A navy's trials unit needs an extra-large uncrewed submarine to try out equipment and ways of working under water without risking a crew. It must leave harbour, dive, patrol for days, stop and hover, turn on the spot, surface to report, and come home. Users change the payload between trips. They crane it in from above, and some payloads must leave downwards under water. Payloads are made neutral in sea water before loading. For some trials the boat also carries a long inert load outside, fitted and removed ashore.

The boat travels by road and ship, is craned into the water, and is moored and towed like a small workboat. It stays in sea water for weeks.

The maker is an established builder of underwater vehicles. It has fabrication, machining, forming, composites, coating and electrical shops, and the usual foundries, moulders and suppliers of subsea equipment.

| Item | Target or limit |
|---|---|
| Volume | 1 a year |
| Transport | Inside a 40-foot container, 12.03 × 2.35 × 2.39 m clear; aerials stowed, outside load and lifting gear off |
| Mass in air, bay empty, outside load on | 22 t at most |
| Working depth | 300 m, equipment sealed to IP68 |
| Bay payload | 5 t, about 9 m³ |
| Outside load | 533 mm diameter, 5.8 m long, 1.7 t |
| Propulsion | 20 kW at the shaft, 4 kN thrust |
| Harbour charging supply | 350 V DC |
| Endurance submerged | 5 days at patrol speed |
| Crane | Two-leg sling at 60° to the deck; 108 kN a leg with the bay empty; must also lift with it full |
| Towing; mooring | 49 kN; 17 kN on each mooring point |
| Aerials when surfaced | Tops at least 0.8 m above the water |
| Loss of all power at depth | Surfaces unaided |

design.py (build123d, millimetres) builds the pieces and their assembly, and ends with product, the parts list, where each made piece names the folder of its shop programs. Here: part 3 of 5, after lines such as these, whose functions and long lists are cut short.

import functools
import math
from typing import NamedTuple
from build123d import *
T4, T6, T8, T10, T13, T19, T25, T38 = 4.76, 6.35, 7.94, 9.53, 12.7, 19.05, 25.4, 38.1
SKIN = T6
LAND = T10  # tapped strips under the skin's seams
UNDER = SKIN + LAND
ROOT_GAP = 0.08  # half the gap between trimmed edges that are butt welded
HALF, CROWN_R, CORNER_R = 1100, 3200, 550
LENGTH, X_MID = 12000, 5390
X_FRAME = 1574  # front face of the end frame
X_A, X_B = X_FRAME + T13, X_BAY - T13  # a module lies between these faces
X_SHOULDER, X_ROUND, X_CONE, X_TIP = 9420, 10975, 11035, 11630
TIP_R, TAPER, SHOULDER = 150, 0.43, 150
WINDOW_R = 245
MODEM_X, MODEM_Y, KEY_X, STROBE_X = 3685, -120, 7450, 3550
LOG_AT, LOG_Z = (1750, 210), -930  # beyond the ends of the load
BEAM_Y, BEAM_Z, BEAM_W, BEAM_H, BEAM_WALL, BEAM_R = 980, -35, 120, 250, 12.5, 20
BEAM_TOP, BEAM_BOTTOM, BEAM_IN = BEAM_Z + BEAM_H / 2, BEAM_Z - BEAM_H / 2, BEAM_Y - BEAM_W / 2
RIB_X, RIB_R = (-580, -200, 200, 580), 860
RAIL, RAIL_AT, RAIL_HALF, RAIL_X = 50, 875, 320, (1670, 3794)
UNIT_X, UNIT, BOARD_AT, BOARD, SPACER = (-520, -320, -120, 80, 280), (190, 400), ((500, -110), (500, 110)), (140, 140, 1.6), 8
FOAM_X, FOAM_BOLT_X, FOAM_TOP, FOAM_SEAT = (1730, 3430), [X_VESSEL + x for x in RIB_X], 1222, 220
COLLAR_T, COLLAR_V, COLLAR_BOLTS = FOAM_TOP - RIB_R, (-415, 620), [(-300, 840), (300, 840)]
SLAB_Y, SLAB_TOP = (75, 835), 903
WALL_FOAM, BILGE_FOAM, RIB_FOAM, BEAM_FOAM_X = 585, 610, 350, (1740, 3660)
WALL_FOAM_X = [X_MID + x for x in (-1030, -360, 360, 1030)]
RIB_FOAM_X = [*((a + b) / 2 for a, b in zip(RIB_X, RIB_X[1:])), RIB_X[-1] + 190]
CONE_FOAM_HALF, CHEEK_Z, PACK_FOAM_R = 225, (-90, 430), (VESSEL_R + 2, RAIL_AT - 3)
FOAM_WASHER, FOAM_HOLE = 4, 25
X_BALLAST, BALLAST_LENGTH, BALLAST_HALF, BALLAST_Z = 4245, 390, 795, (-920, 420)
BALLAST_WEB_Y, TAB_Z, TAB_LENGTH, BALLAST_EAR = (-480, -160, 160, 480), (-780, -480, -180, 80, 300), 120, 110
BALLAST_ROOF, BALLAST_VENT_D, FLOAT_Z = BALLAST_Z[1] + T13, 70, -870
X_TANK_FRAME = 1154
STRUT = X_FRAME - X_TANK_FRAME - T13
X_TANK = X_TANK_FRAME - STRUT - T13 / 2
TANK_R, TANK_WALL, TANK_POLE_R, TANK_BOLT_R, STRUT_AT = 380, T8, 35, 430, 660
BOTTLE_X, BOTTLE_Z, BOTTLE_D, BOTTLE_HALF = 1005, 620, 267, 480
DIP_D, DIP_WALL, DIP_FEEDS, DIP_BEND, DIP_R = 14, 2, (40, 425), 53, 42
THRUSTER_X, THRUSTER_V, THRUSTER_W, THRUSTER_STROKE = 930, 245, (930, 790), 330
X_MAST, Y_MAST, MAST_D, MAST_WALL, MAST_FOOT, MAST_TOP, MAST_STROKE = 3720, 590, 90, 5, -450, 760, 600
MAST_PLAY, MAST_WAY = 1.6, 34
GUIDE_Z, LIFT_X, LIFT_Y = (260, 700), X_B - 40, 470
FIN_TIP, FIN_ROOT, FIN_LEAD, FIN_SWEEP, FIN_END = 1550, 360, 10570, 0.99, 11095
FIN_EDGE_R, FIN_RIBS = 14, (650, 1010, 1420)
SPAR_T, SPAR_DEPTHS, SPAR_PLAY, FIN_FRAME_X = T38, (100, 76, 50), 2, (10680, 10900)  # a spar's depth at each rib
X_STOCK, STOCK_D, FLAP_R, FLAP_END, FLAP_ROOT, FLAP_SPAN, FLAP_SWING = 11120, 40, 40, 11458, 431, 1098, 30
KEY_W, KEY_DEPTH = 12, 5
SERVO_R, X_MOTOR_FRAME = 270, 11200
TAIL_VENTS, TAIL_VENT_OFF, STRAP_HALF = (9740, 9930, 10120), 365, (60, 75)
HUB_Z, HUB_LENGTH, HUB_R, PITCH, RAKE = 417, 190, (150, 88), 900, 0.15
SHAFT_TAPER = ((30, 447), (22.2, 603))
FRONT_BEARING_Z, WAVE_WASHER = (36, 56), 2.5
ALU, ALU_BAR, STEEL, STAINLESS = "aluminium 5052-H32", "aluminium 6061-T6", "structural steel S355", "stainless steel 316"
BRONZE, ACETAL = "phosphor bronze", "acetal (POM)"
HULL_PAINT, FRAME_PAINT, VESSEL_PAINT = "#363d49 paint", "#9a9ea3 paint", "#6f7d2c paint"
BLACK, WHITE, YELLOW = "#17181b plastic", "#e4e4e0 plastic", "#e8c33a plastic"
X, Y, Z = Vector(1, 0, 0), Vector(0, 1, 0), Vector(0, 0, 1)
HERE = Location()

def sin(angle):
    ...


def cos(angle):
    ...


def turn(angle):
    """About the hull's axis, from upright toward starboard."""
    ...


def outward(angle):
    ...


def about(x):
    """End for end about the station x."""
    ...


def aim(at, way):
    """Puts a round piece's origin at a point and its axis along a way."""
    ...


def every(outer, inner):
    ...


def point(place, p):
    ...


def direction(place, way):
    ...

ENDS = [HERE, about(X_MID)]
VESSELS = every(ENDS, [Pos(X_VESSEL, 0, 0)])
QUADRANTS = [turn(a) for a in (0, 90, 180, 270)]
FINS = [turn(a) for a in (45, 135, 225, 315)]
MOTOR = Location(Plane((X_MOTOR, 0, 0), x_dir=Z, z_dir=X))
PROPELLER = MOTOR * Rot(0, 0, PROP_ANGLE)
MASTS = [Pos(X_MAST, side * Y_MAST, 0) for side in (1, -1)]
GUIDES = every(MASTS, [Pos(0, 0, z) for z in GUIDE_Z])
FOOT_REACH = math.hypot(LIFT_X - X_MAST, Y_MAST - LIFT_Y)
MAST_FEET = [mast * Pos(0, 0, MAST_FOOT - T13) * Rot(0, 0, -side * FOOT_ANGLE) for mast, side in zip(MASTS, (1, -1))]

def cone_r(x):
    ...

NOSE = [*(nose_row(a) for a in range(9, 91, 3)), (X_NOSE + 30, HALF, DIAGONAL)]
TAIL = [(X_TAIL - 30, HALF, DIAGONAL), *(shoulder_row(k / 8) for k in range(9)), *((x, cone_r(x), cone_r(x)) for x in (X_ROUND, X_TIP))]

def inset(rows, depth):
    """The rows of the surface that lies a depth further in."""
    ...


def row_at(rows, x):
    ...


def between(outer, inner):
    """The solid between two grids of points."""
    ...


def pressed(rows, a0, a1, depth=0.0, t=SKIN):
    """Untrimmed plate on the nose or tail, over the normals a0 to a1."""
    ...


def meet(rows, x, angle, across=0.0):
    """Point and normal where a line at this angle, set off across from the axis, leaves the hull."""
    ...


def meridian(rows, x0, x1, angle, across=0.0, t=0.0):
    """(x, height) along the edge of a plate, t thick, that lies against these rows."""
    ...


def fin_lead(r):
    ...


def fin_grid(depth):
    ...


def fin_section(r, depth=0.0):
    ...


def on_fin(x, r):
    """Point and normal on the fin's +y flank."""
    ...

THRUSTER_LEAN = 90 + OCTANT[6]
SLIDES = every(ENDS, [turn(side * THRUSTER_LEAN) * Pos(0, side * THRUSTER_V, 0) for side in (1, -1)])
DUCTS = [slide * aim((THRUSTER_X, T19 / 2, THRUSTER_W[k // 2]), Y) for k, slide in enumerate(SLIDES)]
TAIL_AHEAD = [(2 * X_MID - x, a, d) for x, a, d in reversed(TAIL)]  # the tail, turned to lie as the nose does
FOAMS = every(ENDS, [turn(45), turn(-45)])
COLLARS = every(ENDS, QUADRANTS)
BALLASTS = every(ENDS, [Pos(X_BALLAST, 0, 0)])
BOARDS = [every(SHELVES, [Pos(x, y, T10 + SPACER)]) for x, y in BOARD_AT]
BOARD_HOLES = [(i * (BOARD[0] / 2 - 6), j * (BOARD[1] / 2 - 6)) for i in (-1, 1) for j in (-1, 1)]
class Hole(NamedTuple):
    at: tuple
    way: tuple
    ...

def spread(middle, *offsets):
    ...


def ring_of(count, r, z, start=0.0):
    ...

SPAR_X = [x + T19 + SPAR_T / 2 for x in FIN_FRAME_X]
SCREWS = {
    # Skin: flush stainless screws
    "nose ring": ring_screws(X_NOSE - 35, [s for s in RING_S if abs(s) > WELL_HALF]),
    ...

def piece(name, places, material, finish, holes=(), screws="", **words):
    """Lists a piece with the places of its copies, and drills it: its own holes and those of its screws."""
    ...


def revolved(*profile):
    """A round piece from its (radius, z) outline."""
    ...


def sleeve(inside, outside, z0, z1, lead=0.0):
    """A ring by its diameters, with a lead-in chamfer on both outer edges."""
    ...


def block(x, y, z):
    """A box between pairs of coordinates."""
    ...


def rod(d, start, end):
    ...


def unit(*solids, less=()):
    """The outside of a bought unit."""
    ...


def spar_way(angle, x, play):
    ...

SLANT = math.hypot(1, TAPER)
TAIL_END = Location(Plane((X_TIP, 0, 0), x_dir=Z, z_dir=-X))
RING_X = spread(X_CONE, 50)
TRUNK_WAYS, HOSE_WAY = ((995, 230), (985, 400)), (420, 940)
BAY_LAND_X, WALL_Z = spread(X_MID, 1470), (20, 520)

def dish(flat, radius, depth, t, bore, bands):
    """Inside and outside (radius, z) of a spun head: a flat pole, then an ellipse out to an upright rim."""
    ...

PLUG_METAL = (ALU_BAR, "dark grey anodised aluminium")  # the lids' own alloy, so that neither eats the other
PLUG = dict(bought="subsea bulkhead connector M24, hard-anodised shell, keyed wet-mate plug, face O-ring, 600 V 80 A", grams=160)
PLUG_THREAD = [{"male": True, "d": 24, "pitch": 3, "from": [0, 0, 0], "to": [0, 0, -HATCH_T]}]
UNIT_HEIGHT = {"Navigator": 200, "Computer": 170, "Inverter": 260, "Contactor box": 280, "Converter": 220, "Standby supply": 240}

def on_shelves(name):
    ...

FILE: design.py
def cased(name):
    return unit(block(spread(0, UNIT[0] / 2), spread(0, UNIT[1] / 2), (0, UNIT_HEIGHT[name])))


@piece("Navigator", on_shelves("Navigator"), ALU_BAR, "#d9791c paint", bought="fibre-optic inertial navigator with depth sensor inputs, 24 V 20 W", grams=22000, screws="units")
def make_navigator():
    return cased("Navigator")


@piece("Computer", on_shelves("Computer"), ALU_BAR, "black anodised aluminium", bought="rugged computer with Ethernet switch, CAN and serial ports, 24 V 120 W", grams=18000, screws="units")
def make_computer():
    return cased("Computer")


@piece("Inverter", on_shelves("Inverter"), ALU_BAR, "aluminium", bought="servo inverter 400 V DC 30 kW with heat sink, fan, resolver input and safe torque off", grams=32000, screws="units")
def make_inverter():
    return cased("Inverter")


@piece("Contactor box", on_shelves("Contactor box"), ALU_BAR, "#d9791c paint", grams=28000, screws="units",
       bought="DC distribution unit 400 V 125 A with fuses, precharge, insulation monitor, charging inlet, 24 V contactor and two unswitched outputs")
def make_contactor_box():
    return cased("Contactor box")


@piece("Converter", on_shelves("Converter"), ALU_BAR, "aluminium", bought="isolated DC converter 350 V to 48 V 6 kW, 9 kW peak, with sixteen fused outputs and a CAN hub", grams=30000, screws="units")
def make_converter():
    return cased("Converter")


@piece("Standby supply", on_shelves("Standby supply"), ALU_BAR, "aluminium", grams=24000, screws="units",
       bought="uninterruptible supply 350 V to 24 V 50 A with fused outputs, a remote on-off input, and a protected 1.5 kWh lithium iron phosphate battery and thermistors")
def make_standby_supply():
    return cased("Standby supply")


def bare_board():
    with BuildPart() as p:
        with BuildSketch():
            Rectangle(*BOARD[:2])
        extrude(amount=BOARD[2])
    return p.part


@piece("Watchdog board", BOARDS[0], "FR4", "green", screws="boards")
def make_watchdog_board():
    return bare_board()


@piece("Fuse board", BOARDS[1], "FR4", "green", screws="boards")
def make_fuse_board():
    return bare_board()


@piece("Board spacer", [board * Pos(x, y, -SPACER) for pair in zip(*BOARDS) for board in pair for x, y in BOARD_HOLES], "PA6", WHITE, bought="nylon spacer 3.4 x 6 x 8", grams=0.2)
def make_board_spacer():
    return sleeve(3.4, 6, 0, SPACER)


# ---------------------------------------------------------------- buoyancy foam
# Closed-cell PVC subsea foam for 300 m, 250 kg/m3. The skin floods. Dived, the boat displaces 19.17 m3: inside the vessels 8.15, foam 5.32,
# packs 1.41, dummy load 1.26, inside the trim tanks 0.43, all other metal and units 2.60. That is 19.65 t of sea water against a mass of
# 19.55 t: it hovers level with 63 kg in the fore trim tank and 38 kg in the aft one. The centres of gravity and buoyancy then lie at
# x = 5570, the first 145 mm under the second. The main ballast tanks add 1.53 m3: the boat floats with 1.67 t in reserve (1.15 t in fresh
# water) and the waterline at z = 700, under the bollards and sockets. At 300 m the bottles give 0.6 t of lift, and the drop weights 0.26 t.
# Without the load, which weighs 0.4 t in water, as much keel plate goes on; a payload is made neutral with its own foam.

SHOULDER_SECTION = [(634, RIB_R), (390, 1070), (215, 1180), (50, FOAM_TOP), (-50, FOAM_TOP), (-441, RIB_R)]
COLLAR_SECTION = [(X_FRAME, 765), (X_FRAME, 895), (X_FRAME - COLLAR_T, 895), (X_FRAME - COLLAR_T, 425), (1305, 425), (1440, 640)]
CONE_SECTION = [(FIN_FRAME_X[0], 250), (FIN_FRAME_X[0], 490), (10075, 770), (10075, 400), (10200, 385), (10380, 250)]
WALL_SECTION = [(BEAM_IN, BEAM_TOP + 5), (1068, BEAM_TOP + 5), (1055, 300), (1028, WALL_Z[1] - 5), (BEAM_IN, WALL_Z[1] - 5)]
BILGE_SECTION = [(825, BEAM_BOTTOM), (825, -690), (950, -690), (1025, -540), (1025, BEAM_BOTTOM)]
BEAM_SECTION = [(850, BEAM_BOTTOM), (850, -330), (885, -370), (1055, -370), (1065, BEAM_BOTTOM)]
RIB_SECTION = [(845, BEAM_BOTTOM + 5), (BEAM_IN, BEAM_BOTTOM + 5), (BEAM_IN, 290), (730, 480)]
CHEEK_SECTION = [(X_TANK_FRAME, 480), (X_TANK_FRAME, 940), (720, 715), (720, 480)]


def prism(plane, section, span):
    with BuildPart() as p:
        with BuildSketch(plane.offset(span[0])):
            Polygon(*section, align=None)
        extrude(amount=span[1] - span[0], dir=plane.z_dir)
    return p.part


def through_foam(starts, way, length, d=FOAM_HOLE):
    """Long holes are drilled from both ends."""
    return [Hole(tuple(Vector(p) + way * length * (sense < 0)), tuple(way * sense), d, length / 2 + 10) for p in starts for sense in (1, -1)]


SHOULDER_HOLES = through_foam([(x, 0, FOAM_TOP) for x in FOAM_BOLT_X], -Z, FOAM_TOP - RIB_R)


@piece("Foam block", FOAMS[::2], "foam", YELLOW, SHOULDER_HOLES)
def make_foam_block():
    """It lies on the ribs under the deck's corner."""
    return prism(Plane.YZ, SHOULDER_SECTION, FOAM_X)


@piece("Foam block left", FOAMS[1::2], "foam", YELLOW, SHOULDER_HOLES)
def make_foam_block_left():
    return mirror(prism(Plane.YZ, SHOULDER_SECTION, FOAM_X), Plane.XZ)


@piece("Foam collar", COLLARS, "foam", YELLOW, through_foam([(X_FRAME - COLLAR_T, v, r) for v, r in COLLAR_BOLTS], X, COLLAR_T))
def make_foam_collar():
    """Four lie round each vessel's outer head."""
    return prism(Plane.XZ, COLLAR_SECTION, (-COLLAR_V[1], -COLLAR_V[0]))


@piece("Cone foam", QUADRANTS, "foam", YELLOW)
def make_cone_foam():
    return prism(Plane.XZ, CONE_SECTION, spread(0, CONE_FOAM_HALF))


@piece("Wall foam", every(ENDS, [Pos(x, 0, 0) for x in WALL_FOAM_X]), "foam", YELLOW, through_foam([(-WALL_FOAM / 2, *way) for way in TRUNK_WAYS], X, WALL_FOAM, 40))
def make_wall_foam():
    """Between the bay's wall and its skin; the trunk cables run through it."""
    return prism(Plane.YZ, WALL_SECTION, spread(0, WALL_FOAM / 2))


@piece("Bilge foam", every(ENDS, [Pos(x, 0, 0) for x in WALL_FOAM_X]), "foam", YELLOW)
def make_bilge_foam():
    """Under the bay's beam, outside the rails; the bottom door swings away from it."""
    return prism(Plane.YZ, BILGE_SECTION, spread(0, BILGE_FOAM / 2))


@piece("Beam foam", every(ENDS, [HERE, about(sum(BEAM_FOAM_X) / 2)]), "foam", YELLOW)
def make_beam_foam():
    """Between a module's beam and its packs."""
    return prism(Plane.YZ, BEAM_SECTION, BEAM_FOAM_X)


@piece("Rib foam", every(VESSELS, every([Pos(x, 0, 0) for x in RIB_FOAM_X], [HERE, Rot(0, 0, 180)])), "foam", YELLOW)
def make_rib_foam():
    """Between a vessel's ribs, inside the beam."""
    return prism(Plane.YZ, RIB_SECTION, spread(0, RIB_FOAM / 2))


@piece("Pack foam", every(VESSELS, [turn(a) * Pos(x, 0, 0) for a in (135, 225) for x in RIB_FOAM_X]), "foam", YELLOW)
def make_pack_foam():
    """Between the battery rails, inboard of the packs."""
    return unit(block(spread(0, RIB_FOAM / 2), spread(0, RAIL_HALF - RAIL / 2), PACK_FOAM_R))


@piece("Cheek foam", every(ENDS[1:], [HERE, Pos(0, 0, sum(CHEEK_Z)) * turn(180)]), "foam", YELLOW)
def make_cheek_foam():
    """Beside the aft trim tank; with the cone's blocks it carries the tail."""
    return prism(Plane.XY, CHEEK_SECTION, CHEEK_Z)


@piece("Foam slab", every(BALLASTS, [HERE, Rot(0, 0, 180)]), "foam", YELLOW)
def make_foam_slab():
    """One stands on a ballast tank at each side of its valve."""
    return unit(block(spread(0, BALLAST_LENGTH / 2), SLAB_Y, (BALLAST_ROOF, SLAB_TOP)))


FOAM_WASHERS = {key: [aim(screw.deep(FOAM_WASHER), -Vector(screw.way)) for screw in SCREWS[key]] for key in ("foam", "collars")}


@piece("Foam washer", sum(FOAM_WASHERS.values(), []), STAINLESS, "stainless steel", bought="load washer 11 x 80 x 4, A4", grams=155)
def make_foam_washer():
    return sleeve(11, 80, 0, FOAM_WASHER)


# ---------------------------------------------------------------- main ballast tanks
# Each is open at the bottom, so its walls bear only their own 1.3 m of head, at any depth. They leave 1.9 m of the bay between them.

BALLAST_IN = BALLAST_LENGTH / 2 - T4
BALLAST_MIDDLE, BALLAST_HEIGHT = sum(BALLAST_Z) / 2, BALLAST_Z[1] - BALLAST_Z[0]
BALLAST_SIDES = every(BALLASTS, [HERE, Rot(0, 0, 180)])


@piece("Ballast face", BALLAST_SIDES, ALU, FRAME_PAINT)
def make_ballast_face():
    """Its ears stand on the lugs; the webs' tabs are welded in its slots from outside."""
    ear, seat = BALLAST_HALF + BALLAST_EAR, BEAM_Z + T13
    side = [(BALLAST_HALF, BALLAST_Z[0]), (BALLAST_HALF, seat), (ear, seat), (ear, seat + 25), (BALLAST_HALF, seat + 180), (BALLAST_HALF, BALLAST_Z[1])]
    with BuildPart() as p:
        with BuildSketch(Plane.YZ.offset(BALLAST_IN)):
            Polygon(*side, *((-y, z) for y, z in reversed(side)), align=None)
            with Locations(*((y, z) for y in BALLAST_WEB_Y for z in TAB_Z)):
                Rectangle(T4 + 0.8, TAB_LENGTH + 0.8, mode=Mode.SUBTRACT)
        extrude(amount=T4)
    return p.part


@piece("Ballast end", BALLAST_SIDES, ALU, FRAME_PAINT)
def make_ballast_end():
    return unit(block(spread(0, BALLAST_IN), (BALLAST_HALF - T4, BALLAST_HALF), BALLAST_Z))


@piece("Ballast web", every(BALLASTS, [Pos(0, y, 0) for y in BALLAST_WEB_Y]), ALU, FRAME_PAINT)
def make_ballast_web():
    """It stays the two faces; air and water pass through it, and over its top."""
    with BuildPart() as p:
        with BuildSketch(Plane.XZ):
            with Locations((0, BALLAST_MIDDLE)):
                Rectangle(2 * BALLAST_IN, BALLAST_HEIGHT)
            with Locations(*((0, z) for z in TAB_Z)):
                Rectangle(BALLAST_LENGTH, TAB_LENGTH)
            with Locations((0, BALLAST_Z[1]), *((0, (a + b) / 2) for a, b in zip(TAB_Z, TAB_Z[1:]))):
                Circle(90, mode=Mode.SUBTRACT)
        extrude(amount=T4 / 2, both=True)
    return p.part


@piece("Ballast lug", BALLAST_SIDES, ALU, FRAME_PAINT, screws="trays")
def make_ballast_lug():
    """Screwed to the payload rail; it holds down 4.5 kN of lift."""
    return unit(block(spread(0, BALLAST_LENGTH / 2), (BALLAST_HALF, BALLAST_HALF + BALLAST_EAR), (BEAM_Z, BEAM_Z + T13)))


@piece("Foam tray", BALLASTS, ALU, FRAME_PAINT, screws="ballast valves")
def make_foam_tray():
    """It is the tank's roof, and carries the valve and two slabs."""
    with BuildPart() as p:
        with BuildSketch(Plane.XY.offset(BALLAST_Z[1])):
            Rectangle(BALLAST_LENGTH, 2 * BALLAST_HALF)
            Circle(BALLAST_VENT_D / 2, mode=Mode.SUBTRACT)
        extrude(amount=T13)
    return p.part


@piece("Ballast valve", every(BALLASTS, [Pos(0, 0, BALLAST_ROOF)]), STAINLESS, "#2d4f8a paint", grams=7500, screws="ballast valves",
       bought="subsea ballast valve block with its gasket: vent DN50 and blow valve DN10, 24 V 20 W, both springing shut, and a float switch on a stem")
def make_ballast_valve():
    low = FLOAT_Z - BALLAST_ROOF
    body = unit(block(spread(0, 85), spread(0, 60), (0, 12)), block(spread(0, 55), spread(0, 55), (0, 160)),
                less=[rod(60, (0, 0, 0), (0, 0, 60)), rod(50, (0, 0, 100), (0, 0, 160))])
    return unit(body, rod(16, (0, 0, 70), (0, 0, low)), rod(50, (0, 0, low), (0, 0, low + 50)))


# ---------------------------------------------------------------- trim tanks, thrusters and sensors

STRUTS = (every(every(ENDS, QUADRANTS), [aim((X_TANK_FRAME + T13, STRUT_AT, STRUT_AT), X)])
          + every(every(ENDS, QUADRANTS), [aim((X_TANK + T13 / 2, 0, TANK_BOLT_R), X)])
          + every(FINS[::2], [aim((X_TANK - T13 / 2 - STRUT, 0, TANK_BOLT_R), X)]))
STRUT_D = 45


@piece("Strut", STRUTS, STAINLESS, "stainless steel", screws="frame struts, tank frames, tank struts, tanks, sonar struts, sonar plate")
def make_strut():
    return unit(rod(STRUT_D, (0, 0, 0), (0, 0, STRUT)))


@piece("Tank frame", ENDS, ALU, FRAME_PAINT, screws="tank frames, tank struts, pumps, bottles, slides, frame anodes")
def make_tank_frame():
    with BuildPart() as p:
        with BuildSketch(Plane.YZ.offset(X_TANK_FRAME)):
            Rectangle(1480, 1480)
            Rectangle(1960, 1960, rotation=45, mode=Mode.INTERSECT)
            Circle(300, mode=Mode.SUBTRACT)
            with Locations((500, 330), (-500, 330)):
                Circle(130, mode=Mode.SUBTRACT)
        extrude(amount=T13)
    return p.part


TANK_DEPTH = 362
TANK = dish(TANK_POLE_R, TANK_R - TANK_WALL, TANK_DEPTH, TANK_WALL, 15, 16)
TANK_POLES = every(ENDS, [Location(Plane((X_TANK + way * (T13 / 2 + TANK_DEPTH), 0, 0), x_dir=-Z * way, z_dir=-X * way)) for way in (-1, 1)])


@piece("Tank half", TANK_POLES, STAINLESS, "stainless steel")
def make_tank_half():
    """Nearly a hemisphere: only the elbow's seat is flat. The tank stays shut, and takes the sea's full pressure."""
    return revolved(*TANK[1], *reversed(TANK[0]))


@piece("Tank flange", ENDS, STAINLESS, "stainless steel", screws="tanks, sonar struts")
def make_tank_flange():
    with BuildPart() as p:
        with BuildSketch(Plane.YZ.offset(X_TANK)):
            Circle(TANK_BOLT_R + 35)
            Circle(TANK_R - 15, mode=Mode.SUBTRACT)
        extrude(amount=T13 / 2, both=True)
    return p.part


@piece("Tank elbow", TANK_POLES, STAINLESS, "stainless steel", bought="weld-on elbow, 316, with a compression union for 14 mm tube", grams=190)
def make_tank_elbow():
    return unit(rod(29.8, (0, 0, TANK_WALL), (0, 0, 0)), rod(40, (0, 0, 0), (0, 0, -28)), rod(DIP_D, (0, 0, -15), (55, 0, -15)),
                less=[rod(10, (0, 0, 10), (0, 0, -21)), rod(9, (0, 0, -15), (60, 0, -15))])


@piece("Dip tube", TANK_POLES, STAINLESS, "stainless steel")
def make_dip_tube():
    """From the water elbow it reaches the tank's bottom, and from the air elbow its top."""
    with BuildPart() as p:
        with BuildLine(Plane.XZ) as line:
            Line((0, TANK_WALL), (0, TANK_WALL + DIP_FEEDS[0]))
            bend = CenterArc((DIP_R, TANK_WALL + DIP_FEEDS[0]), DIP_R, 180, -DIP_BEND)
            PolarLine(bend @ 1, DIP_FEEDS[1], 90 - DIP_BEND)
        with BuildSketch(Plane.XY.offset(TANK_WALL)):
            Circle(DIP_D / 2)
            Circle(DIP_D / 2 - DIP_WALL, mode=Mode.SUBTRACT)
        sweep(path=line.line)
    return p.part


@piece("Trim pump", ENDS, STAINLESS, "#2d4f8a paint", grams=48000, screws="pumps",
       bought="subsea seawater piston pump with valve block, 48 V 750 W, 45 bar, and a sea valve that springs shut")
def make_trim_pump():
    return unit(block((X_TANK_FRAME - 30, X_TANK_FRAME), (-190, 190), (-690, -530)), rod(150, (1060, -210, -610), (1060, 70, -610)), block((990, 1130), (70, 190), (-680, -540)))


def on_bottle(y, up=0):
    return BOTTLE_X, y, BOTTLE_Z + up


@piece("Air bottle", ENDS, STEEL, "#c8ccd0 paint", grams=80000, screws="bottles",
       bought="air bottle 40 l 300 bar in its saddles, charged, with stop cock, 45 bar regulator, pressure sensor and the trim tank's vent cock")
def make_air_bottle():
    r, straight = BOTTLE_D / 2, BOTTLE_HALF - 80
    shoulders = [Solid.make_cone(r, 55, 80, Plane(on_bottle(way * straight), z_dir=Y * way)) for way in (-1, 1)]
    saddles = [block((BOTTLE_X, X_TANK_FRAME), spread(y, 20), (530, 710)) for y in (-220, 220)]
    return unit(rod(BOTTLE_D, on_bottle(-straight), on_bottle(straight)), *shoulders, *saddles, rod(70, on_bottle(BOTTLE_HALF), on_bottle(BOTTLE_HALF + 80)))


X_SONAR = X_TANK - STRUT - 1.5 * T13


@piece("Sonar plate", [HERE], ALU, FRAME_PAINT, screws="sonar plate, sonar")
def make_sonar_plate():
    with BuildPart() as p:
        with BuildSketch(Plane.YZ.offset(X_SONAR)):
            SlotCenterToCenter(2 * TANK_BOLT_R, 90, 45)
            Circle(160)
            Circle(60, mode=Mode.SUBTRACT)
        extrude(amount=T13)
    return p.part


@piece("Sonar", [aim((0, 0, 0), X)], ALU_BAR, "#1f232a plastic", bought="forward-looking sonar with a domed acoustic window, 24 V 60 W", grams=42000, screws="sonar")
def make_sonar():
    r = WINDOW_R - 3
    with BuildPart() as p:
        with BuildSketch(Plane.XZ):
            with BuildLine():
                TangentArc((0, 0), (r, 37), tangent=(1, 0))
                Polyline((r, 37), (r, 70), (140, 120), (140, X_SONAR), (0, X_SONAR), (0, 0))
            make_face()
        revolve(axis=Axis.Z)
    return p.part


SLIDE = "subsea linear actuator with a carriage, ball screw, 48 V 150 W, 2 kN, stroke 330, with brake, encoder and CAN drive"
X_CARRIAGE = 1080


@piece("Slide case", SLIDES, ALU_BAR, "black anodised aluminium", bought=SLIDE, grams=9000, screws="slides")
def make_slide_case():
    return unit(block((X_CARRIAGE + 14, X_TANK_FRAME), (-60, 60), (330, 840)), less=[block((X_CARRIAGE, X_CARRIAGE + 30), (-20, 20), (339.9, 830.1))])


@piece("Slide carriage", SLIDES, STAINLESS, "stainless steel", bought=SLIDE, grams=2500, screws="carriers")
def make_slide_carriage():
    return unit(block((X_CARRIAGE, X_CARRIAGE + 13.9), (-50, 50), (340, 500)), block((X_CARRIAGE, X_CARRIAGE + 29.9), (-19.9, 19.9), (340, 500)),
                block((992, X_CARRIAGE), (T19 / 2, T19 / 2 + 18), (350, 490)))


def carrier(rows, w):
    """Holds a thruster by its duct and carries the cover."""
    edge = meridian(inset(rows, SKIN), 785, X_CARRIAGE - 2, THRUSTER_LEAN, THRUSTER_V, T19)
    with BuildPart() as p:
        with BuildSketch(Plane.XZ):
            Polygon((785, w - 90), (880, w - 150), (990, w - 190), (990, 345), (X_CARRIAGE - 2, 345), *reversed(edge), align=None)
            with Locations((THRUSTER_X, w)):
                Circle(100.5, mode=Mode.SUBTRACT)
        extrude(amount=T19 / 2, both=True)
    return p.part


@piece("Nose carrier", SLIDES[:2], ALU, FRAME_PAINT, screws="thruster covers, carriers, ducts")
def make_nose_carrier():
    return carrier(NOSE, THRUSTER_W[0])


@piece("Tail carrier", SLIDES[2:], ALU, FRAME_PAINT, screws="thruster covers, carriers, ducts")
def make_tail_carrier():
    return carrier(TAIL_AHEAD, THRUSTER_W[1])


THRUSTER = "ducted subsea thruster motor, 48 V 1.2 kW, 300 N, with CAN drive"


@piece("Thruster duct", DUCTS, ALU_BAR, BLACK, bought=THRUSTER, grams=6500, screws="ducts")
def make_thruster_duct():
    duct = revolved((92, -70), (100, -62), (100, 0), (124, 0), (124, 8), (100, 8), (100, 50), (95, 56), (90, 40), (90, -50))
    stays = [block((0, 94), (-3, 3), (15, 40)).rotate(Axis.Z, a) for a in (0, 120, 240)]
    return unit(duct, revolved((0, -10), (32, -10), (32, 75), (18, 100), (0, 100)), *stays, less=[rod(12.1, (0, 0, -11), (0, 0, 30))])


@piece("Thruster rotor", DUCTS, STAINLESS, "stainless steel", bought=THRUSTER, grams=700)
def make_thruster_rotor():
    blades = [block((15, 83), (-25, 25), (-1.5, 1.5)).moved(Pos(0, 0, -32) * Rot(0, 0, a) * Rot(30, 0, 0)) for a in range(0, 360, 90)]
    return unit(revolved((0, -75), (14, -68), (29, -50), (29, -10.2), (6, -10.2), (6, 29), (0, 29)), *blades)


@piece("Doppler log", ENDS, ALU_BAR, "#d8b21c plastic", bought="Doppler velocity log with altimeter and depth sensor, on its bracket, 24 V 12 W", grams=12000, screws="logs")
def make_doppler_log():
    x, y = LOG_AT
    return unit(rod(176, (x, y, -1085), (x, y, -900)), rod(130, (x, y, -900), (x, y, -830)), block((X_A, x), spread(y, 70), spread(LOG_Z, 20)))


@piece("Acoustic modem", [HERE], ALU_BAR, BLACK, bought="acoustic modem on its bracket, 24 V 40 W", grams=6000, screws="modem")
def make_acoustic_modem():
    return unit(rod(120, (MODEM_X, MODEM_Y, 900), (MODEM_X, MODEM_Y, 1096)), block((MODEM_X, X_B), spread(MODEM_Y, 45), (942, 978)))


DECK_FITTINGS = [Pos(KEY_X, 0, HALF), Pos(STROBE_X, 0, HALF)]
NECK_THREAD = {"d": 30, "pitch": 1.5}
DECK_THREAD = [{"male": True, **NECK_THREAD, "from": [0, 0, 0], "to": [0, 0, -45]}]


@piece("Key switch", DECK_FITTINGS[:1], STAINLESS, "stainless steel", bought="subsea key switch M30: off, standby, run, and push to reset, 24 V 5 A", grams=600, threads=DECK_THREAD)
def make_key_switch():
    return revolved((0, -45), (15, -45), (15, 0), (40, 0), (40, 40), (28, 40), (28, 15), (0, 15))


@piece("Strobe", DECK_FITTINGS[1:], STAINLESS, WHITE, bought="subsea LED strobe M30, 24 V 3 W", grams=300, threads=DECK_THREAD)
def make_strobe():
    return revolved((0, -45), (15, -45), (15, 0), (22, 0), (22, 14), (12, 26), (0, 26))


def nut(across, d, height):
    with BuildPart() as p:
        with BuildSketch():
            RegularPolygon(across / 2, 6, major_radius=False)
            Circle(d / 2, mode=Mode.SUBTRACT)
        extrude(amount=height)
    return p.part


@piece("Deck nut", every(DECK_FITTINGS, [Pos(0, 0, -SKIN - 8.1)]), STAINLESS, "stainless steel", bought="lock nut M30x1.5, A4", grams=45,
       threads=[{"male": False, **NECK_THREAD, "from": [0, 0, 0], "to": [0, 0, 8]}])
def make_deck_nut():
    return nut(41, 30, 8)


# ---------------------------------------------------------------- masts

GUIDE_BORE = MAST_D + 14


@piece("Mast guide", GUIDES, ALU, FRAME_PAINT, screws="mast guides, mast bushes")
def make_mast_guide():
    with BuildPart() as p:
        with BuildSketch():
            Circle(72)
            Rectangle(X_B - X_MAST, 130, align=(Align.MIN, Align.CENTER))
            Circle(GUIDE_BORE / 2, mode=Mode.SUBTRACT)
        extrude(amount=T19)
    return p.part


@piece("Mast bush", GUIDES, ACETAL, WHITE, screws="mast bushes")
def make_mast_bush():
    r, seat = (MAST_D + MAST_PLAY) / 2, GUIDE_BORE / 2 - 0.4  # room for the stock tube's scatter, bow and paint
    return revolved((r, -15), (seat - 1, -15), (seat, -13), (seat, T19), (68, T19), (68, T19 + 6), (r + 1, T19 + 6), (r, T19 + 5))


@piece("Mast tube", MASTS, STAINLESS, "#23262c paint")
def make_mast_tube():
    return sleeve(MAST_D - 2 * MAST_WALL, MAST_D, MAST_FOOT, MAST_TOP)


@piece("Mast flange", every(MASTS, [Pos(0, 0, MAST_TOP)]), STAINLESS, "#23262c paint", screws="mast heads")
def make_mast_flange():
    return sleeve(50, 132, 0, T10)


@piece("Mast plug", every(MAST_FEET, [Pos(0, 0, T13)]), STAINLESS, "#23262c paint", screws="mast plugs")
def make_mast_plug():
    """Welded flush inside the tube, which still draws out of its bushes when the foot is off."""
    return sleeve(MAST_WAY, MAST_D - 2 * MAST_WALL - 0.2, 0, T19)


@piece("Mast foot", MAST_FEET, STAINLESS, "stainless steel", screws="mast feet, mast plugs")
def make_mast_foot():
    with BuildPart() as p:
        with BuildSketch():
            Circle(MAST_D / 2 + 4)
            SlotCenterPoint((FOOT_REACH / 2, 0), (FOOT_REACH, 0), 52)
            Circle(MAST_WAY / 2, mode=Mode.SUBTRACT)
        extrude(amount=T13)
    return p.part


HEAD_Z = MAST_TOP + T10


@piece("Satellite head", [MASTS[0] * Pos(0, 0, HEAD_Z)], "PC", "#1c1e23 plastic", bought="satellite, position and radio aerial in a pressure radome, 24 V 30 W", grams=5500, screws="mast heads")
def make_satellite_head():
    return revolved((0, 0), (66, 0), (78, 14), (78, 262), (70, 274), (0, 278))


@piece("Camera head", [MASTS[1] * Pos(0, 0, HEAD_Z)], "PC", "#1c1e23 plastic", bought="mast camera with four stub aerials, 24 V 15 W", grams=5000, screws="mast heads")
def make_camera_head():
    aerials = [rod(36, (x, y, 290), (x, y, 345)) for x, y, _ in ring_of(4, 52, 0, 45)]
    return unit(revolved((0, 0), (66, 0), (78, 14), (78, 290), (24, 290), (24, 320), (14, 332), (0, 334)), *aerials)


LIFT = "subsea linear actuator, ball screw, 24 V 250 W, 3 kN, stroke 600, with brake, encoder and CAN drive"
LIFTS = [Pos(LIFT_X, side * LIFT_Y, 0) for side in (1, -1)]


@piece("Lift case", LIFTS, ALU_BAR, "black anodised aluminium", bought=LIFT, grams=13000, screws="mast lifts")
def make_lift_case():
    return unit(block((-40, 40), (-40, 40), (170, 1000)), less=[rod(30.1, (0, 0, 160), (0, 0, 860))])


@piece("Lift rod", LIFTS, STAINLESS, "stainless steel", bought=LIFT, grams=3500, screws="mast feet")
def make_lift_rod():
    return unit(rod(30, (0, 0, MAST_FOOT), (0, 0, 259)))


# ---------------------------------------------------------------- tail frame

TAIL_UNDER = inset(TAIL, UNDER)
STRAP_X, STRAP_FLATS = (9345, RING_X[0] - 2 * ROOT_GAP), 18


def tail_strap(angle, half, *cuts):
    with BuildPart() as p:
        add(pressed(TAIL, *spread(angle, STRAP_FLATS), SKIN, LAND))
        add(block(STRAP_X, spread(0, half), (200, 1400)).moved(turn(angle)), mode=Mode.INTERSECT)
        for cut in cuts:
            add(cut, mode=Mode.SUBTRACT)
    return p.part


@piece("Crown strap", QUADRANTS, ALU, FRAME_PAINT, screws="tail seams")
def make_crown_strap():
    return tail_strap(0, STRAP_HALF[0])


@piece("Corner strap", QUADRANTS, ALU, FRAME_PAINT, screws="tail seams")
def make_corner_strap():
    return tail_strap(45, STRAP_HALF[1], *(spar_way(45, x, 1) for x in SPAR_X))


@piece("Longeron", FINS, ALU, FRAME_PAINT, screws="tail frame")
def make_longeron():
    front = 2 * X_MID - X_FRAME
    edge = meridian(TAIL_UNDER, STRAP_X[0], FIN_FRAME_X[0], 45, 0, T19)
    with BuildPart() as p:
        with BuildSketch(Plane.XZ):
            Polygon((front, 1085), (9480, 1085), (FIN_FRAME_X[0], edge[-1][1] - 125), *reversed(edge), (STRAP_X[0] - 50, 1225), (front, 1225), align=None)
        extrude(amount=T19 / 2, both=True)
    return p.part


def fin_frame(x, bore, bite=0.25):
    """Its edge meets the straps along its aft face."""
    row = row_at(TAIL_UNDER, x + T19 - bite)
    with BuildPart() as p:
        with BuildSketch(Plane.YZ.offset(x)):
            with BuildLine():
                for a in range(0, 360, 45):
                    ThreePointArc(*(tuple(meet([row, (row[0] + 1, *row[1:])], row[0], a + d)[0])[1:] for d in (-22.5, 0, 22.5)))
            make_face()
            Circle(bore, mode=Mode.SUBTRACT)
        extrude(amount=T19)
    return p.part


@piece("Front fin frame", [HERE], ALU, FRAME_PAINT)
def make_front_fin_frame():
    return fin_frame(FIN_FRAME_X[0], 230)


@piece("Rear fin frame", [HERE], ALU, FRAME_PAINT, screws="compensator, tail anodes")
def make_rear_fin_frame():
    return fin_frame(FIN_FRAME_X[1], 200)


SPAR_R = (SERVO_R + T19, FIN_TIP - T13)


def spar():
    """Deepest where it is welded to its frame, with a parallel land under each rib: a 10 kPa wave slap gives 48 MPa at the weld."""
    flank = [(depth / 2, r + way * 30) for r, depth in zip(FIN_RIBS, SPAR_DEPTHS) for way in (-1, 1)]
    flank = [(flank[0][0], SPAR_R[0]), *flank[1:-1], (flank[-1][0], SPAR_R[1])]
    with BuildPart() as p:
        with BuildSketch(Plane.YZ):
            Polygon(*flank, *((-y, r) for y, r in reversed(flank)), align=None)
        extrude(amount=SPAR_T / 2, both=True)
    return p.part


@piece("Fin spar", every(FINS, [Pos(SPAR_X[0], 0, 0)]), ALU_BAR, FRAME_PAINT, screws="fin tips, fin spars")
def make_fin_spar():
    return spar()


@piece("Rear spar", every(FINS, [Pos(SPAR_X[1], 0, 0)]), ALU_BAR, FRAME_PAINT, screws="fin tips, fin spars")
def make_rear_spar():
    return spar()


RING_Z0, RING_Z1, RING_RIM = X_TIP - RING_X[1], X_TIP - RING_X[0], 8
RIM_R = cone_r(RING_X[0] + RING_RIM) - UNDER * SLANT

RING_INSIDE = [(345, RING_Z0 + LAND), (cone_r(RING_X[1] - LAND) - UNDER * SLANT, RING_Z0 + LAND), (RIM_R, RING_Z1 - RING_RIM), (RIM_R, RING_Z1)]


@piece("Tail ring", [TAIL_END], ALU, FRAME_PAINT, screws="tail seams, tail tip")
def make_tail_ring():
    """Its short straight rim butts against the straps."""
    knee = (RIM_R + LAND, RING_Z1 - RING_RIM - LAND * (SLANT - 1) / TAPER)
    return revolved((345, RING_Z0), (cone_r(RING_X[1]) - SKIN * SLANT, RING_Z0), knee, (RIM_R + LAND, RING_Z1), *reversed(RING_INSIDE))


STOCK_SEAT = 50


@piece("Servo plate", FINS, ALU, FRAME_PAINT, [Hole((X_STOCK, 0, SERVO_R + T19), (0, 0, -1), STOCK_SEAT - 0.5, T19 + 6, ream=STOCK_SEAT)], screws="servos")
def make_servo_plate():
    with BuildPart() as p:
        with BuildSketch(Plane.XY.offset(SERVO_R)):
            with Locations((FIN_FRAME_X[1] + T19, 0)):
                Rectangle(X_MOTOR_FRAME - FIN_FRAME_X[1] - T19, 140, align=(Align.MIN, Align.CENTER))
        extrude(amount=T19)
    return p.part


@piece("Motor frame", [HERE], ALU, FRAME_PAINT, screws="motor")
def make_motor_frame():
    with BuildPart() as p:
        with BuildSketch(Plane.YZ.offset(X_MOTOR_FRAME)):
            Circle(308)
            Circle(174, mode=Mode.SUBTRACT)
        extrude(amount=T19)
    return p.part


@piece("Oil compensator", [HERE], "PVC", BLACK, bought="spring oil compensator 3 l, 0.5 bar", grams=6000, screws="compensator")
def make_oil_compensator():
    return unit(rod(150, (FIN_FRAME_X[1] - 190, 0, -330), (FIN_FRAME_X[1], 0, -330)))


# ---------------------------------------------------------------- fins and flaps


def fin_root():
    """The flank's lower edge, (x, r): it stands 3 mm off the tail's skin."""
    edge = []
    for share in (0, 0.01, 0.03, 0.07, 0.14, 0.25, 0.4, 0.55, 0.7, 0.85, 1):
        r = 700
        for _ in range(30):
            x = fin_lead(r) + (FIN_END - fin_lead(r)) * share
            y = max(on_fin(x, r)[0].Y - SKIN - 12 * (1 - share) ** 8, 0)
            r = (r + meet(TAIL, x, 45, y)[0].dot(outward(45)) + 3) / 2
        edge.append((x, r))
    return edge


def fin_skin():
    root = fin_root()
    with BuildPart() as p:
        add(between(fin_grid(0), fin_grid(SKIN)))
        with BuildSketch(Plane.XZ.offset(-ROOT_GAP)):
            Polygon((root[0][0] - 40, root[0][1] + 22), *root, (FIN_END, FIN_TIP - T13), (root[0][0] - 40, FIN_TIP - T13), align=None)
        extrude(amount=-200, mode=Mode.INTERSECT)
    return p.part


@piece("Fin skin right", FINS, ALU, HULL_PAINT, screws="fin flanks, fin spars")
def make_fin_skin_right():
    return fin_skin()


@piece("Fin skin left", FINS, ALU, HULL_PAINT, screws="fin flanks")
def make_fin_skin_left():
    return mirror(fin_skin(), Plane.XZ)


def fin_rib(k, x0):
    """Its windows have all their play on the side away from the screws."""
    r = FIN_RIBS[k]
    with BuildPart() as p:
        with BuildSketch(Plane.XY.offset(r - T19 / 2)):
            add(fin_section(r + T19 / 2, SKIN + 0.02))
            add(fin_section(r - T19 / 2, SKIN + 0.02), mode=Mode.INTERSECT)
            with Locations((x0, 0)):
                Rectangle(X_STOCK - FLAP_R - 15 - x0, 300, align=(Align.MIN, Align.CENTER), mode=Mode.INTERSECT)
            with Locations(*((x, -SPAR_PLAY / 2) for x in SPAR_X)):
                Rectangle(SPAR_T + SPAR_PLAY, SPAR_DEPTHS[k] + SPAR_PLAY, mode=Mode.SUBTRACT)
        extrude(amount=T19)
    return p.part


@piece("Root rib", FINS, ALU, FRAME_PAINT, screws="fin flanks, fin spars")
def make_root_rib():
    return fin_rib(0, 10640)


@piece("Middle rib", FINS, ALU, FRAME_PAINT, screws="fin flanks, fin spars")
def make_middle_rib():
    return fin_rib(1, 10150)


@piece("Outer rib", FINS, ALU, FRAME_PAINT, screws="fin flanks, fin spars")
def make_outer_rib():
    return fin_rib(2, 10520)


@piece("Fin tip", FINS, ALU, HULL_PAINT, [Hole((X_STOCK, 0, FIN_TIP), (0, 0, -1), 24.5, 18, ream=25)], screws="fin tips")
def make_fin_tip():
    with BuildPart() as p:
        with BuildSketch(Plane.XY.offset(FIN_TIP - T13)):
            add(fin_section(FIN_TIP - T13))
            with Locations((FIN_END, 0)):
                Rectangle(400, 200, align=(Align.MIN, Align.CENTER), mode=Mode.SUBTRACT)
            with Locations((X_STOCK, 0)):
                Circle(FLAP_R)
        extrude(amount=T13)
    return p.part


FLAP_CHORD, FLAP_EDGE = FLAP_END - X_STOCK, 4
STOCKS = every(FINS, [Pos(X_STOCK, 0, 0)])


def flap_half(x):
    return FLAP_R + (FLAP_EDGE - FLAP_R) * x / FLAP_CHORD


def flap_section(hollow=False):
    """About the stock; hollow, it is the extrusion, with a key in its bore."""
    with BuildSketch() as s:
        with BuildLine():
            ThreePointArc((0, FLAP_R), (-FLAP_R, 0), (0, -FLAP_R))
            Polyline((0, -FLAP_R), (FLAP_CHORD, -FLAP_EDGE), (FLAP_CHORD, FLAP_EDGE), (0, FLAP_R))
        make_face()
        if hollow:
            Circle(STOCK_D / 2 + 0.2, mode=Mode.SUBTRACT)
            with Locations((STOCK_D / 2 - KEY_DEPTH + 0.5, 0)):
                Rectangle(10, KEY_W - 0.3, align=(Align.MIN, Align.CENTER))
            for a, b in ((34, 105), (113, 190), (198, 280)):
                Polygon(*((x, way * (flap_half(x) - 7)) for x, way in ((a, -1), (b, -1), (b, 1), (a, 1))), align=None, mode=Mode.SUBTRACT)
    return s.sketch


@piece("Flap", STOCKS, "aluminium 6063-T6", HULL_PAINT, screws="flaps")
def make_flap():
    with BuildPart() as p:
        extrude(Plane.XY.offset(FLAP_ROOT) * flap_section(True), FLAP_SPAN, dir=Z)
    return p.part


FLAP_TOP = FLAP_ROOT + FLAP_SPAN


@piece("Flap tip", STOCKS, ALU, HULL_PAINT)
def make_flap_tip():
    with BuildPart() as p:
        with BuildSketch(Plane.XY.offset(FLAP_TOP)):
            add(flap_section())
            Circle(FLAP_R + 3, mode=Mode.SUBTRACT)
            with Locations((30, 0)):
                Rectangle(200, 200, align=(Align.MAX, Align.CENTER), mode=Mode.SUBTRACT)
            with Locations((70, 0), (140, 0)):
                Circle(7, mode=Mode.SUBTRACT)  # vents
        extrude(amount=T19)
    return p.part


INSERT = (7, 12)  # hole and length of a heat-set insert M6
WEDGE_SEATS = [aim(screw.deep(screw.grip), -Vector(screw.way)) for screw in SCREWS["wedges"]]
WEDGE_HOLES = [Hole(tuple(seat.position), tuple(direction(seat, -Z)), INSERT[0], 17) for seat in every([STOCKS[0].inverse()], WEDGE_SEATS[:2])]


@piece("Wedge insert", WEDGE_SEATS, "brass C360", "brass", bought="INSERT M6x12")
def make_wedge_insert():
    return sleeve(6, INSERT[0], -INSERT[1], 0)


@piece("Fin wedge", STOCKS, "PA12", HULL_PAINT, WEDGE_HOLES)
def make_fin_wedge():
    """The fixed fillet under the flap."""
    with BuildPart() as p:
        extrude(Plane.XY.offset(200) * flap_section(), FLAP_ROOT - 206, dir=Z)
        add(Solid.make_cone(cone_r(X_CONE), TIP_R, X_TIP - X_CONE, Plane((X_CONE - X_STOCK, 0, 0), x_dir=-Z, z_dir=X)), mode=Mode.SUBTRACT)
        add(rod(STOCK_D + 10, (0, 0, 200), (0, 0, FLAP_ROOT)), mode=Mode.SUBTRACT)
    return p.part


STOCK_R, STOCK_ENDS = STOCK_D / 2 - 0.03, (215, 760)
STOCK_KEYWAYS = ((STOCK_ENDS[0] - KEY_W, SERVO_R + 2), (FLAP_ROOT - 2, STOCK_ENDS[1] + KEY_W))
PINTLE_KEYWAYS = ((FLAP_TOP - 80 - KEY_W, FLAP_TOP + 2),)


def keyways(ways, r, width=KEY_W, depth=KEY_DEPTH):
    """Round-ended keyways on the +x side, each cut between two cutter centres."""
    with BuildPart() as p:
        with BuildSketch(Plane((r - depth, 0, 0), x_dir=Z, z_dir=X)):
            for z0, z1 in ways:
                SlotCenterPoint(((z0 + z1) / 2, 0), (z1, 0), width)
        extrude(amount=20)
    return p.part


def stock_profile():
    lo, hi = STOCK_ENDS
    return [(0, lo), (STOCK_R - 1, lo), (STOCK_R, lo + 1), (STOCK_R, FLAP_ROOT - 16), (22, FLAP_ROOT - 14), (22, FLAP_ROOT), (STOCK_R, FLAP_ROOT), (STOCK_R, hi - 1), (STOCK_R - 1, hi), (0, hi)]


@piece("Stock", STOCKS, STAINLESS, "stainless steel", screws="flaps")
def make_stock():
    return unit(revolved(*stock_profile()), less=[keyways(STOCK_KEYWAYS, STOCK_D / 2)])


def pintle_profile():
    lo = FLAP_TOP - 80
    return [(0, lo), (STOCK_R - 1, lo), (STOCK_R, lo + 1), (STOCK_R, FLAP_TOP), (22, FLAP_TOP), (22, FLAP_TOP + 3), (9, FLAP_TOP + 3), (9, FIN_TIP - 2), (8, FIN_TIP - 1), (0, FIN_TIP - 1)]


@piece("Pintle", STOCKS, STAINLESS, "stainless steel", screws="flaps")
def make_pintle():
    return unit(revolved(*pintle_profile()), less=[keyways(PINTLE_KEYWAYS, STOCK_D / 2)])


@piece("Pintle bush", every(STOCKS, [Pos(0, 0, FIN_TIP - T13)]), ACETAL, BLACK)
def make_pintle_bush():
    return revolved((9.6, -3), (19, -3), (19, 0), (12.54, 0), (12.54, 11.5), (11.8, 12.5), (9.1, 12.5), (9.1, -2.5))


@piece("Stock bush", every(STOCKS, [Pos(0, 0, SERVO_R)]), ACETAL, WHITE)
def make_stock_bush():
    r, seat = STOCK_D / 2 + 0.1, STOCK_SEAT / 2 + 0.05
    return revolved((r, 0.5), (seat - 1, 0.5), (seat, 2), (seat, T19), (31, T19), (31, T19 + 12), (r + 1, T19 + 12), (r, T19 + 11))


SERVO = "subsea rotary actuator, 48 V 300 W, strain wave 160:1, 285 N m, with brake, absolute encoders and CAN drive"


@piece("Servo case", STOCKS, ALU_BAR, "black anodised aluminium", bought=SERVO, grams=5200, screws="servos")
def make_servo_case():
    return revolved((0, 66), (52, 66), (52, 150), (60, 156), (60, SERVO_R), (36.05, SERVO_R), (36.05, 200), (0, 200))


@piece("Servo output", STOCKS, STAINLESS, "stainless steel", bought=SERVO, grams=1300)
def make_servo_output():
    with BuildPart() as p:
        add(revolved((0, 200.05), (36, 200.05), (36, SERVO_R - 1), (STOCK_D / 2, SERVO_R - 1), (STOCK_D / 2, STOCK_ENDS[0]), (0, STOCK_ENDS[0])))
        add(block((STOCK_D / 2 - KEY_DEPTH + 0.3, 25), spread(0, KEY_W / 2 - 0.02), (STOCK_ENDS[0], SERVO_R - 1)))
    return p.part


# ---------------------------------------------------------------- propulsion motor, oil filled

STATOR_D, STATOR_Z, GLUE_GAP, PORT_R = 310, (62, 266), 0.1, 120
BORE_R = STATOR_D / 2 + GLUE_GAP
SPIGOT_R = BORE_R - 0.03
DOWEL_D, DOWEL_LENGTH, DOWELS = 8, 24, ring_of(2, 140, STATOR_Z[1], 90)
DOWEL_SLOT_W, DOWEL_SLOT_LENGTH, DOWEL_SLOT_DEPTH = DOWEL_D + 0.2, DOWEL_D + 2, DOWEL_LENGTH / 2 + 2  # in the stator's rear face
MOTOR_PORTS = [Hole((PORT_R, 0, 0), (0, 0, 1), 21, 44, 24, 40), Hole((-PORT_R, 0, 0), (0, 0, 1), 14, 42, 16, 38)]
RESOLVER_WAY = Hole((74, 0, 39), (-cos(35), 0, -sin(35)), 6, 44)


@piece("Motor front cover", [MOTOR], ALU_BAR, "black anodised aluminium", [*MOTOR_PORTS, RESOLVER_WAY], screws="motor front, motor")
def make_motor_front_cover():
    spigot = [(SPIGOT_R, 20), (SPIGOT_R, 24), (152.3, 24), (152.3, 28.6), (SPIGOT_R, 28.6), (SPIGOT_R, 33), (154, 34)]
    shoulder = FRONT_BEARING_Z[0] - WAVE_WASHER
    seats = [(45.5, 58), (45.02, 57.5), (45.02, shoulder), (40.02, shoulder), (40.02, 12), (0, 12)]  # bearing 6210, free to slide, and the resolver
    return revolved((0, 0), (199, 0), (200, 1), (200, 20), *spigot, (60, 34), (60, 57), (59, 58), *seats)


@piece("Motor housing", [MOTOR], ALU_BAR, "black anodised aluminium", screws="motor front, motor rear")
def make_motor_housing():
    return revolved((BORE_R + 1, 20), (175, 20), (175, 285), (BORE_R + 1, 285), (BORE_R, 282), (BORE_R, 23))


DOWEL_HOLES = [Hole(p, (0, 0, 1), DOWEL_D - 0.2, DOWEL_LENGTH / 2 + 4, ream=DOWEL_D) for p in DOWELS]


@piece("Bearing housing", [MOTOR], ALU_BAR, "black anodised aluminium", DOWEL_HOLES, screws="motor rear, seal carrier")
def make_bearing_housing():
    spigot = [(105, 271), (105, STATOR_Z[1]), (154, STATOR_Z[1]), (SPIGOT_R, STATOR_Z[1] + 1), (SPIGOT_R, 276.4), (152.3, 276.4), (152.3, 281), (SPIGOT_R, 281), (SPIGOT_R, 285)]
    seats = [(50.5, 370), (49.97, 369), (49.97, 323), (46, 323), (46, 313), (49.97, 313), (49.97, 272), (50.5, 271)]  # two bearings 32013
    return revolved(*spigot, (175, 285), (175, 303), (95, 303), (82, 316), (82, 370), *seats)


@piece("Seal carrier", [MOTOR], ALU_BAR, "black anodised aluminium", screws="seal carrier")
def make_seal_carrier():
    spigot = [(49, 360), (49.93, 361), (49.93, 363), (47.3, 363), (47.3, 367.6), (49.93, 367.6), (49.93, 370)]
    return revolved(*spigot, (82, 370), (82, 390), (54, 390), (54, 439), (53, 440), (32, 440), (32, 432), (42.5, 432), (42.5, 361), (43, 360))


@piece("Housing seal", every([MOTOR], [Pos(0, 0, z) for z in (26.3, 278.7)]), "rubber NBR", "black rubber", bought="ORING 304x3.5")
def make_housing_seal():
    return Solid.make_torus(153.75, 1.75)


@piece("Carrier seal", [MOTOR * Pos(0, 0, 365.3)], "rubber NBR", "black rubber", bought="ORING 94x3.5")
def make_carrier_seal():
    return Solid.make_torus(48.75, 1.75)


@piece("Shaft seal", every([MOTOR], [Pos(0, 0, z) for z in (382, 407)]), "rubber NBR", "black rubber", bought="shaft face seal 60 x 85 x 25", grams=220)
def make_shaft_seal():
    return sleeve(60, 85, 0, 25)


@piece("Motor connector", [MOTOR * Pos(PORT_R, 0, 0) * Rot(180, 0, 0)], *PLUG_METAL, threads=[{**PLUG_THREAD[0], "to": [0, 0, -34]}],
       **{**PLUG, "bought": "subsea bulkhead connector M24, hard-anodised shell, three phases and resolver, 600 V 80 A"})
def make_motor_connector():
    return unit(nut(32, 1, 14), rod(26, (0, 0, 0), (0, 0, 36)), rod(24, (0, 0, 0), (0, 0, -34)))


@piece("Oil nipple", [MOTOR * Pos(-PORT_R, 0, 0) * Rot(180, 0, 0)], STAINLESS, "stainless steel", bought="hose nipple M16 with seal", grams=70,
       threads=[{"male": True, "d": 16, "pitch": 2, "from": [0, 0, 0], "to": [0, 0, -16]}])
def make_oil_nipple():
    return unit(nut(22, 1, 8), rod(12, (0, 0, 0), (0, 0, 30)), rod(16, (0, 0, 0), (0, 0, -16)), less=[rod(7, (0, 0, -20), (0, 0, 40))])


TORQUE_MOTOR = "frameless permanent-magnet torque motor 310 x 200, 350 V, 20 kW, 640 N m, with thermistors"


@piece("Stator", [MOTOR], "electrical steel M270-35A", "copper", bought=TORQUE_MOTOR, grams=46000)
def make_stator():
    """The housing's bore centres it. It is ordered with two radial slots, in which the dowels only keep it from turning."""
    with BuildPart() as p:
        add(sleeve(232, STATOR_D, *STATOR_Z, 1))
        with BuildSketch(Plane.XY.offset(STATOR_Z[1])):
            for x, y, _ in DOWELS:
                with Locations((x, y)):
                    SlotOverall(DOWEL_SLOT_LENGTH, DOWEL_SLOT_W, rotation=math.degrees(math.atan2(y, x)))
        extrude(amount=-DOWEL_SLOT_DEPTH, mode=Mode.SUBTRACT)
    return p.part


@piece("Stator dowel", every([MOTOR], [Pos(*p) * Pos(0, 0, -DOWEL_LENGTH / 2) for p in DOWELS]), "steel C45", "steel", bought=f"ISO2338 {DOWEL_D}x{DOWEL_LENGTH}")
def make_stator_dowel():
    return sleeve(0, DOWEL_D, 0, DOWEL_LENGTH, 0.8)


@piece("Rotor", [MOTOR], "electrical steel M270-35A", "blackened steel", bought=TORQUE_MOTOR, grams=19000)
def make_rotor():
    return sleeve(180.04, 230, 74, 254)


ROTOR_KEY, PROP_KEY = (100, 220), (480, 560)


@piece("Rotor hub", [PROPELLER], "steel C45", "steel")
def make_rotor_hub():
    with BuildPart() as p:
        add(revolved((35.5, 80), (89, 80), (90, 81), (90, 254), (97, 254), (97, 266), (36, 266), (36, 254), (35, 253), (35, 80.5)))
        add(block((0, 39.9), (-10, 10), (60, 280)), mode=Mode.SUBTRACT)
    return p.part


HUB_END, SHAFT_END, LOCK_THREAD = HUB_Z + HUB_LENGTH, 656, (343, 360)
CONE_BACK, TAB_SLOT, TAB_FLOOR, TAB_W, TAB_T = 346, (344, 366), 30.2, 8, 1.5


def shaft_profile():
    (r0, z0), (r1, z1) = SHAFT_TAPER
    front = [(0, 14), (19, 14), (19.98, 15), (19.98, 34), (24.5, 34), (25.005, 35), (25.005, 56), (29, 56), (29, 60), (34, 60), (35.045, 62), (35.045, 266), (40, 266), (40, 290)]
    return [*front, (32.505, 290), (32.505, LOCK_THREAD[1] - 1), (31, LOCK_THREAD[1] + 1), (r0, LOCK_THREAD[1] + 2), (r0, z0), (r1, z1), (18, z1), (18, SHAFT_END - 2), (16, SHAFT_END), (0, SHAFT_END)]


SHAFT_THREADS = [{"male": True, "d": 65, "pitch": 2, "from": [0, 0, LOCK_THREAD[0]], "to": [0, 0, LOCK_THREAD[1]]},
                 {"male": True, "d": 36, "pitch": 3, "from": [0, 0, HUB_END + 1], "to": [0, 0, SHAFT_END]}]


@piece("Propeller shaft", [PROPELLER], STAINLESS, "stainless steel", threads=SHAFT_THREADS)
def make_propeller_shaft():
    return unit(revolved(*shaft_profile()), less=[keyways([ROTOR_KEY], 35, 20, 7.5), keyways([PROP_KEY], 27, 16, 6), keyways([TAB_SLOT], TAB_FLOOR, TAB_W, 0)])


def key(span, floor, width, height):
    with BuildPart() as p:
        with BuildSketch(Plane((floor, 0, 0), x_dir=Z, z_dir=X)):
            SlotCenterPoint((sum(span) / 2, 0), (span[1], 0), width)
        extrude(amount=height)
    return p.part


@piece("Rotor key", [PROPELLER], STAINLESS, "stainless steel", bought="parallel key DIN 6885 A 20 x 12 x 140", grams=250)
def make_rotor_key():
    return key(ROTOR_KEY, 27.5, 20, 12)


@piece("Propeller key", [PROPELLER], STAINLESS, "stainless steel", bought="parallel key DIN 6885 A 16 x 10 x 96", grams=115)
def make_propeller_key():
    return key(PROP_KEY, 21, 16, 10)


RADIAL, THRUST, RESOLVER = "ball bearing 6210, 50 x 90 x 20", "tapered roller bearing 32013, 65 x 100 x 23", "frameless resolver 40 x 80 x 16"


def ball_track(d):
    """The 6210's balls, as one ring."""
    return Solid.make_torus(35, d / 2, Plane.XY.offset(sum(FRONT_BEARING_Z) / 2))


THRUST_PAIR = [MOTOR * Pos(0, 0, 290), MOTOR * Pos(0, 0, CONE_BACK) * Rot(180, 0, 0)]


@piece("Front bearing outer", [MOTOR], "bearing steel 100Cr6", "steel", bought=RADIAL, grams=260)
def make_front_bearing_outer():
    return unit(sleeve(70.05, 90, *FRONT_BEARING_Z), less=[ball_track(12.75)])


@piece("Wave washer", [MOTOR], "stainless spring steel 301", "stainless steel", bought="bearing preload wave spring for a 90 bore, free height 4.5, 300 N at 2.5", grams=12)
def make_wave_washer():
    """It presses on the outer ring alone, which floats; the taper pair fixes the shaft and takes all the thrust."""
    return sleeve(80.5, 89, FRONT_BEARING_Z[0] - WAVE_WASHER, FRONT_BEARING_Z[0])


@piece("Front bearing inner", [MOTOR], "bearing steel 100Cr6", "steel", bought=RADIAL, grams=200)
def make_front_bearing_inner():
    return unit(sleeve(50, 70, *FRONT_BEARING_Z), ball_track(12.7))


@piece("Thrust bearing cup", THRUST_PAIR, "bearing steel 100Cr6", "steel", bought=THRUST, grams=220)
def make_thrust_bearing_cup():
    return revolved((47.05, 5), (50, 5), (50, 23), (43.05, 23))


@piece("Thrust bearing cone", THRUST_PAIR, "bearing steel 100Cr6", "steel", bought=THRUST, grams=410)
def make_thrust_bearing_cone():
    return revolved((32.5, 0), (47, 0), (47, 5), (43, 23), (32.5, 23))


@piece("Resolver stator", [MOTOR], "electrical steel M270-35A", "copper", bought=RESOLVER, grams=260)
def make_resolver_stator():
    return sleeve(58, 80, 17, 33)


@piece("Resolver rotor", [MOTOR], "electrical steel M270-35A", "steel", bought=RESOLVER, grams=140)
def make_resolver_rotor():
    return sleeve(40, 57, 18, 34)


@piece("Tab washer", [PROPELLER * Pos(0, 0, CONE_BACK)], STAINLESS, "stainless steel", bought="tab washer MB13, 65 x 92 x 1.5", grams=32)
def make_tab_washer():
    """Its inner tab lies in the shaft's slot, and one outer tab is bent into the nut."""
    return unit(sleeve(65.2, 92, 0, TAB_T), block((TAB_FLOOR + 0.2, 34), spread(0, TAB_W / 2 - 0.1), (0, TAB_T)), block((40, 40 + TAB_T), (-3.4, 3.4), (0, 8)))


@piece("Bearing nut", [PROPELLER * Pos(0, 0, CONE_BACK + TAB_T)], STAINLESS, "stainless steel", bought="slotted lock nut KM13, M65x2", grams=200,
       threads=[{"male": False, "d": 65, "pitch": 2, "from": [0, 0, 0], "to": [0, 0, 12]}])
def make_bearing_nut():
    return unit(sleeve(65, 85, 0, 12, 1), less=[block((39.5, 45), (-3.5, 3.5), (-1, 13)).rotate(Axis.Z, a) for a in range(0, 360, 90)])


# ---------------------------------------------------------------- propeller


def hub_outside():
    return [(HUB_R[0], HUB_Z), (HUB_R[0], HUB_Z + 22), (HUB_R[1], HUB_END)]


def hub_profile():
    (r0, z0), (r1, z1) = SHAFT_TAPER
    return [(70, HUB_Z), *hub_outside(), (r1 - 0.2, HUB_END), (r0, z0), (70, z0)]


def blade_z(h, v):
    """The blade's middle surface, a raked right-hand helicoid."""
    return HUB_Z + 158 - PITCH * math.degrees(math.atan2(v, h)) / 360 + RAKE * (math.hypot(h, v) - 110)


BLADES = [Rot(0, 0, a) for a in (0, 120, 240)]
PEG_D, PEG_END, PEG_LENGTH = 20, Vector(62, -55, blade_z(110, 55)), 56  # locates a blade for welding
PEG_HOLES = [Hole(tuple(point(blade, PEG_END + X * 70)), tuple(direction(blade, -X)), PEG_D + 1, 72) for blade in BLADES]


@piece("Propeller hub", [PROPELLER], BRONZE, "bronze", PEG_HOLES, screws="propeller cap")
def make_propeller_hub():
    """The bore is a 1:10 shaft taper."""
    return unit(revolved(*hub_profile()), less=[block((0, 31.4), (-8, 8), (HUB_Z, HUB_END + 1))])
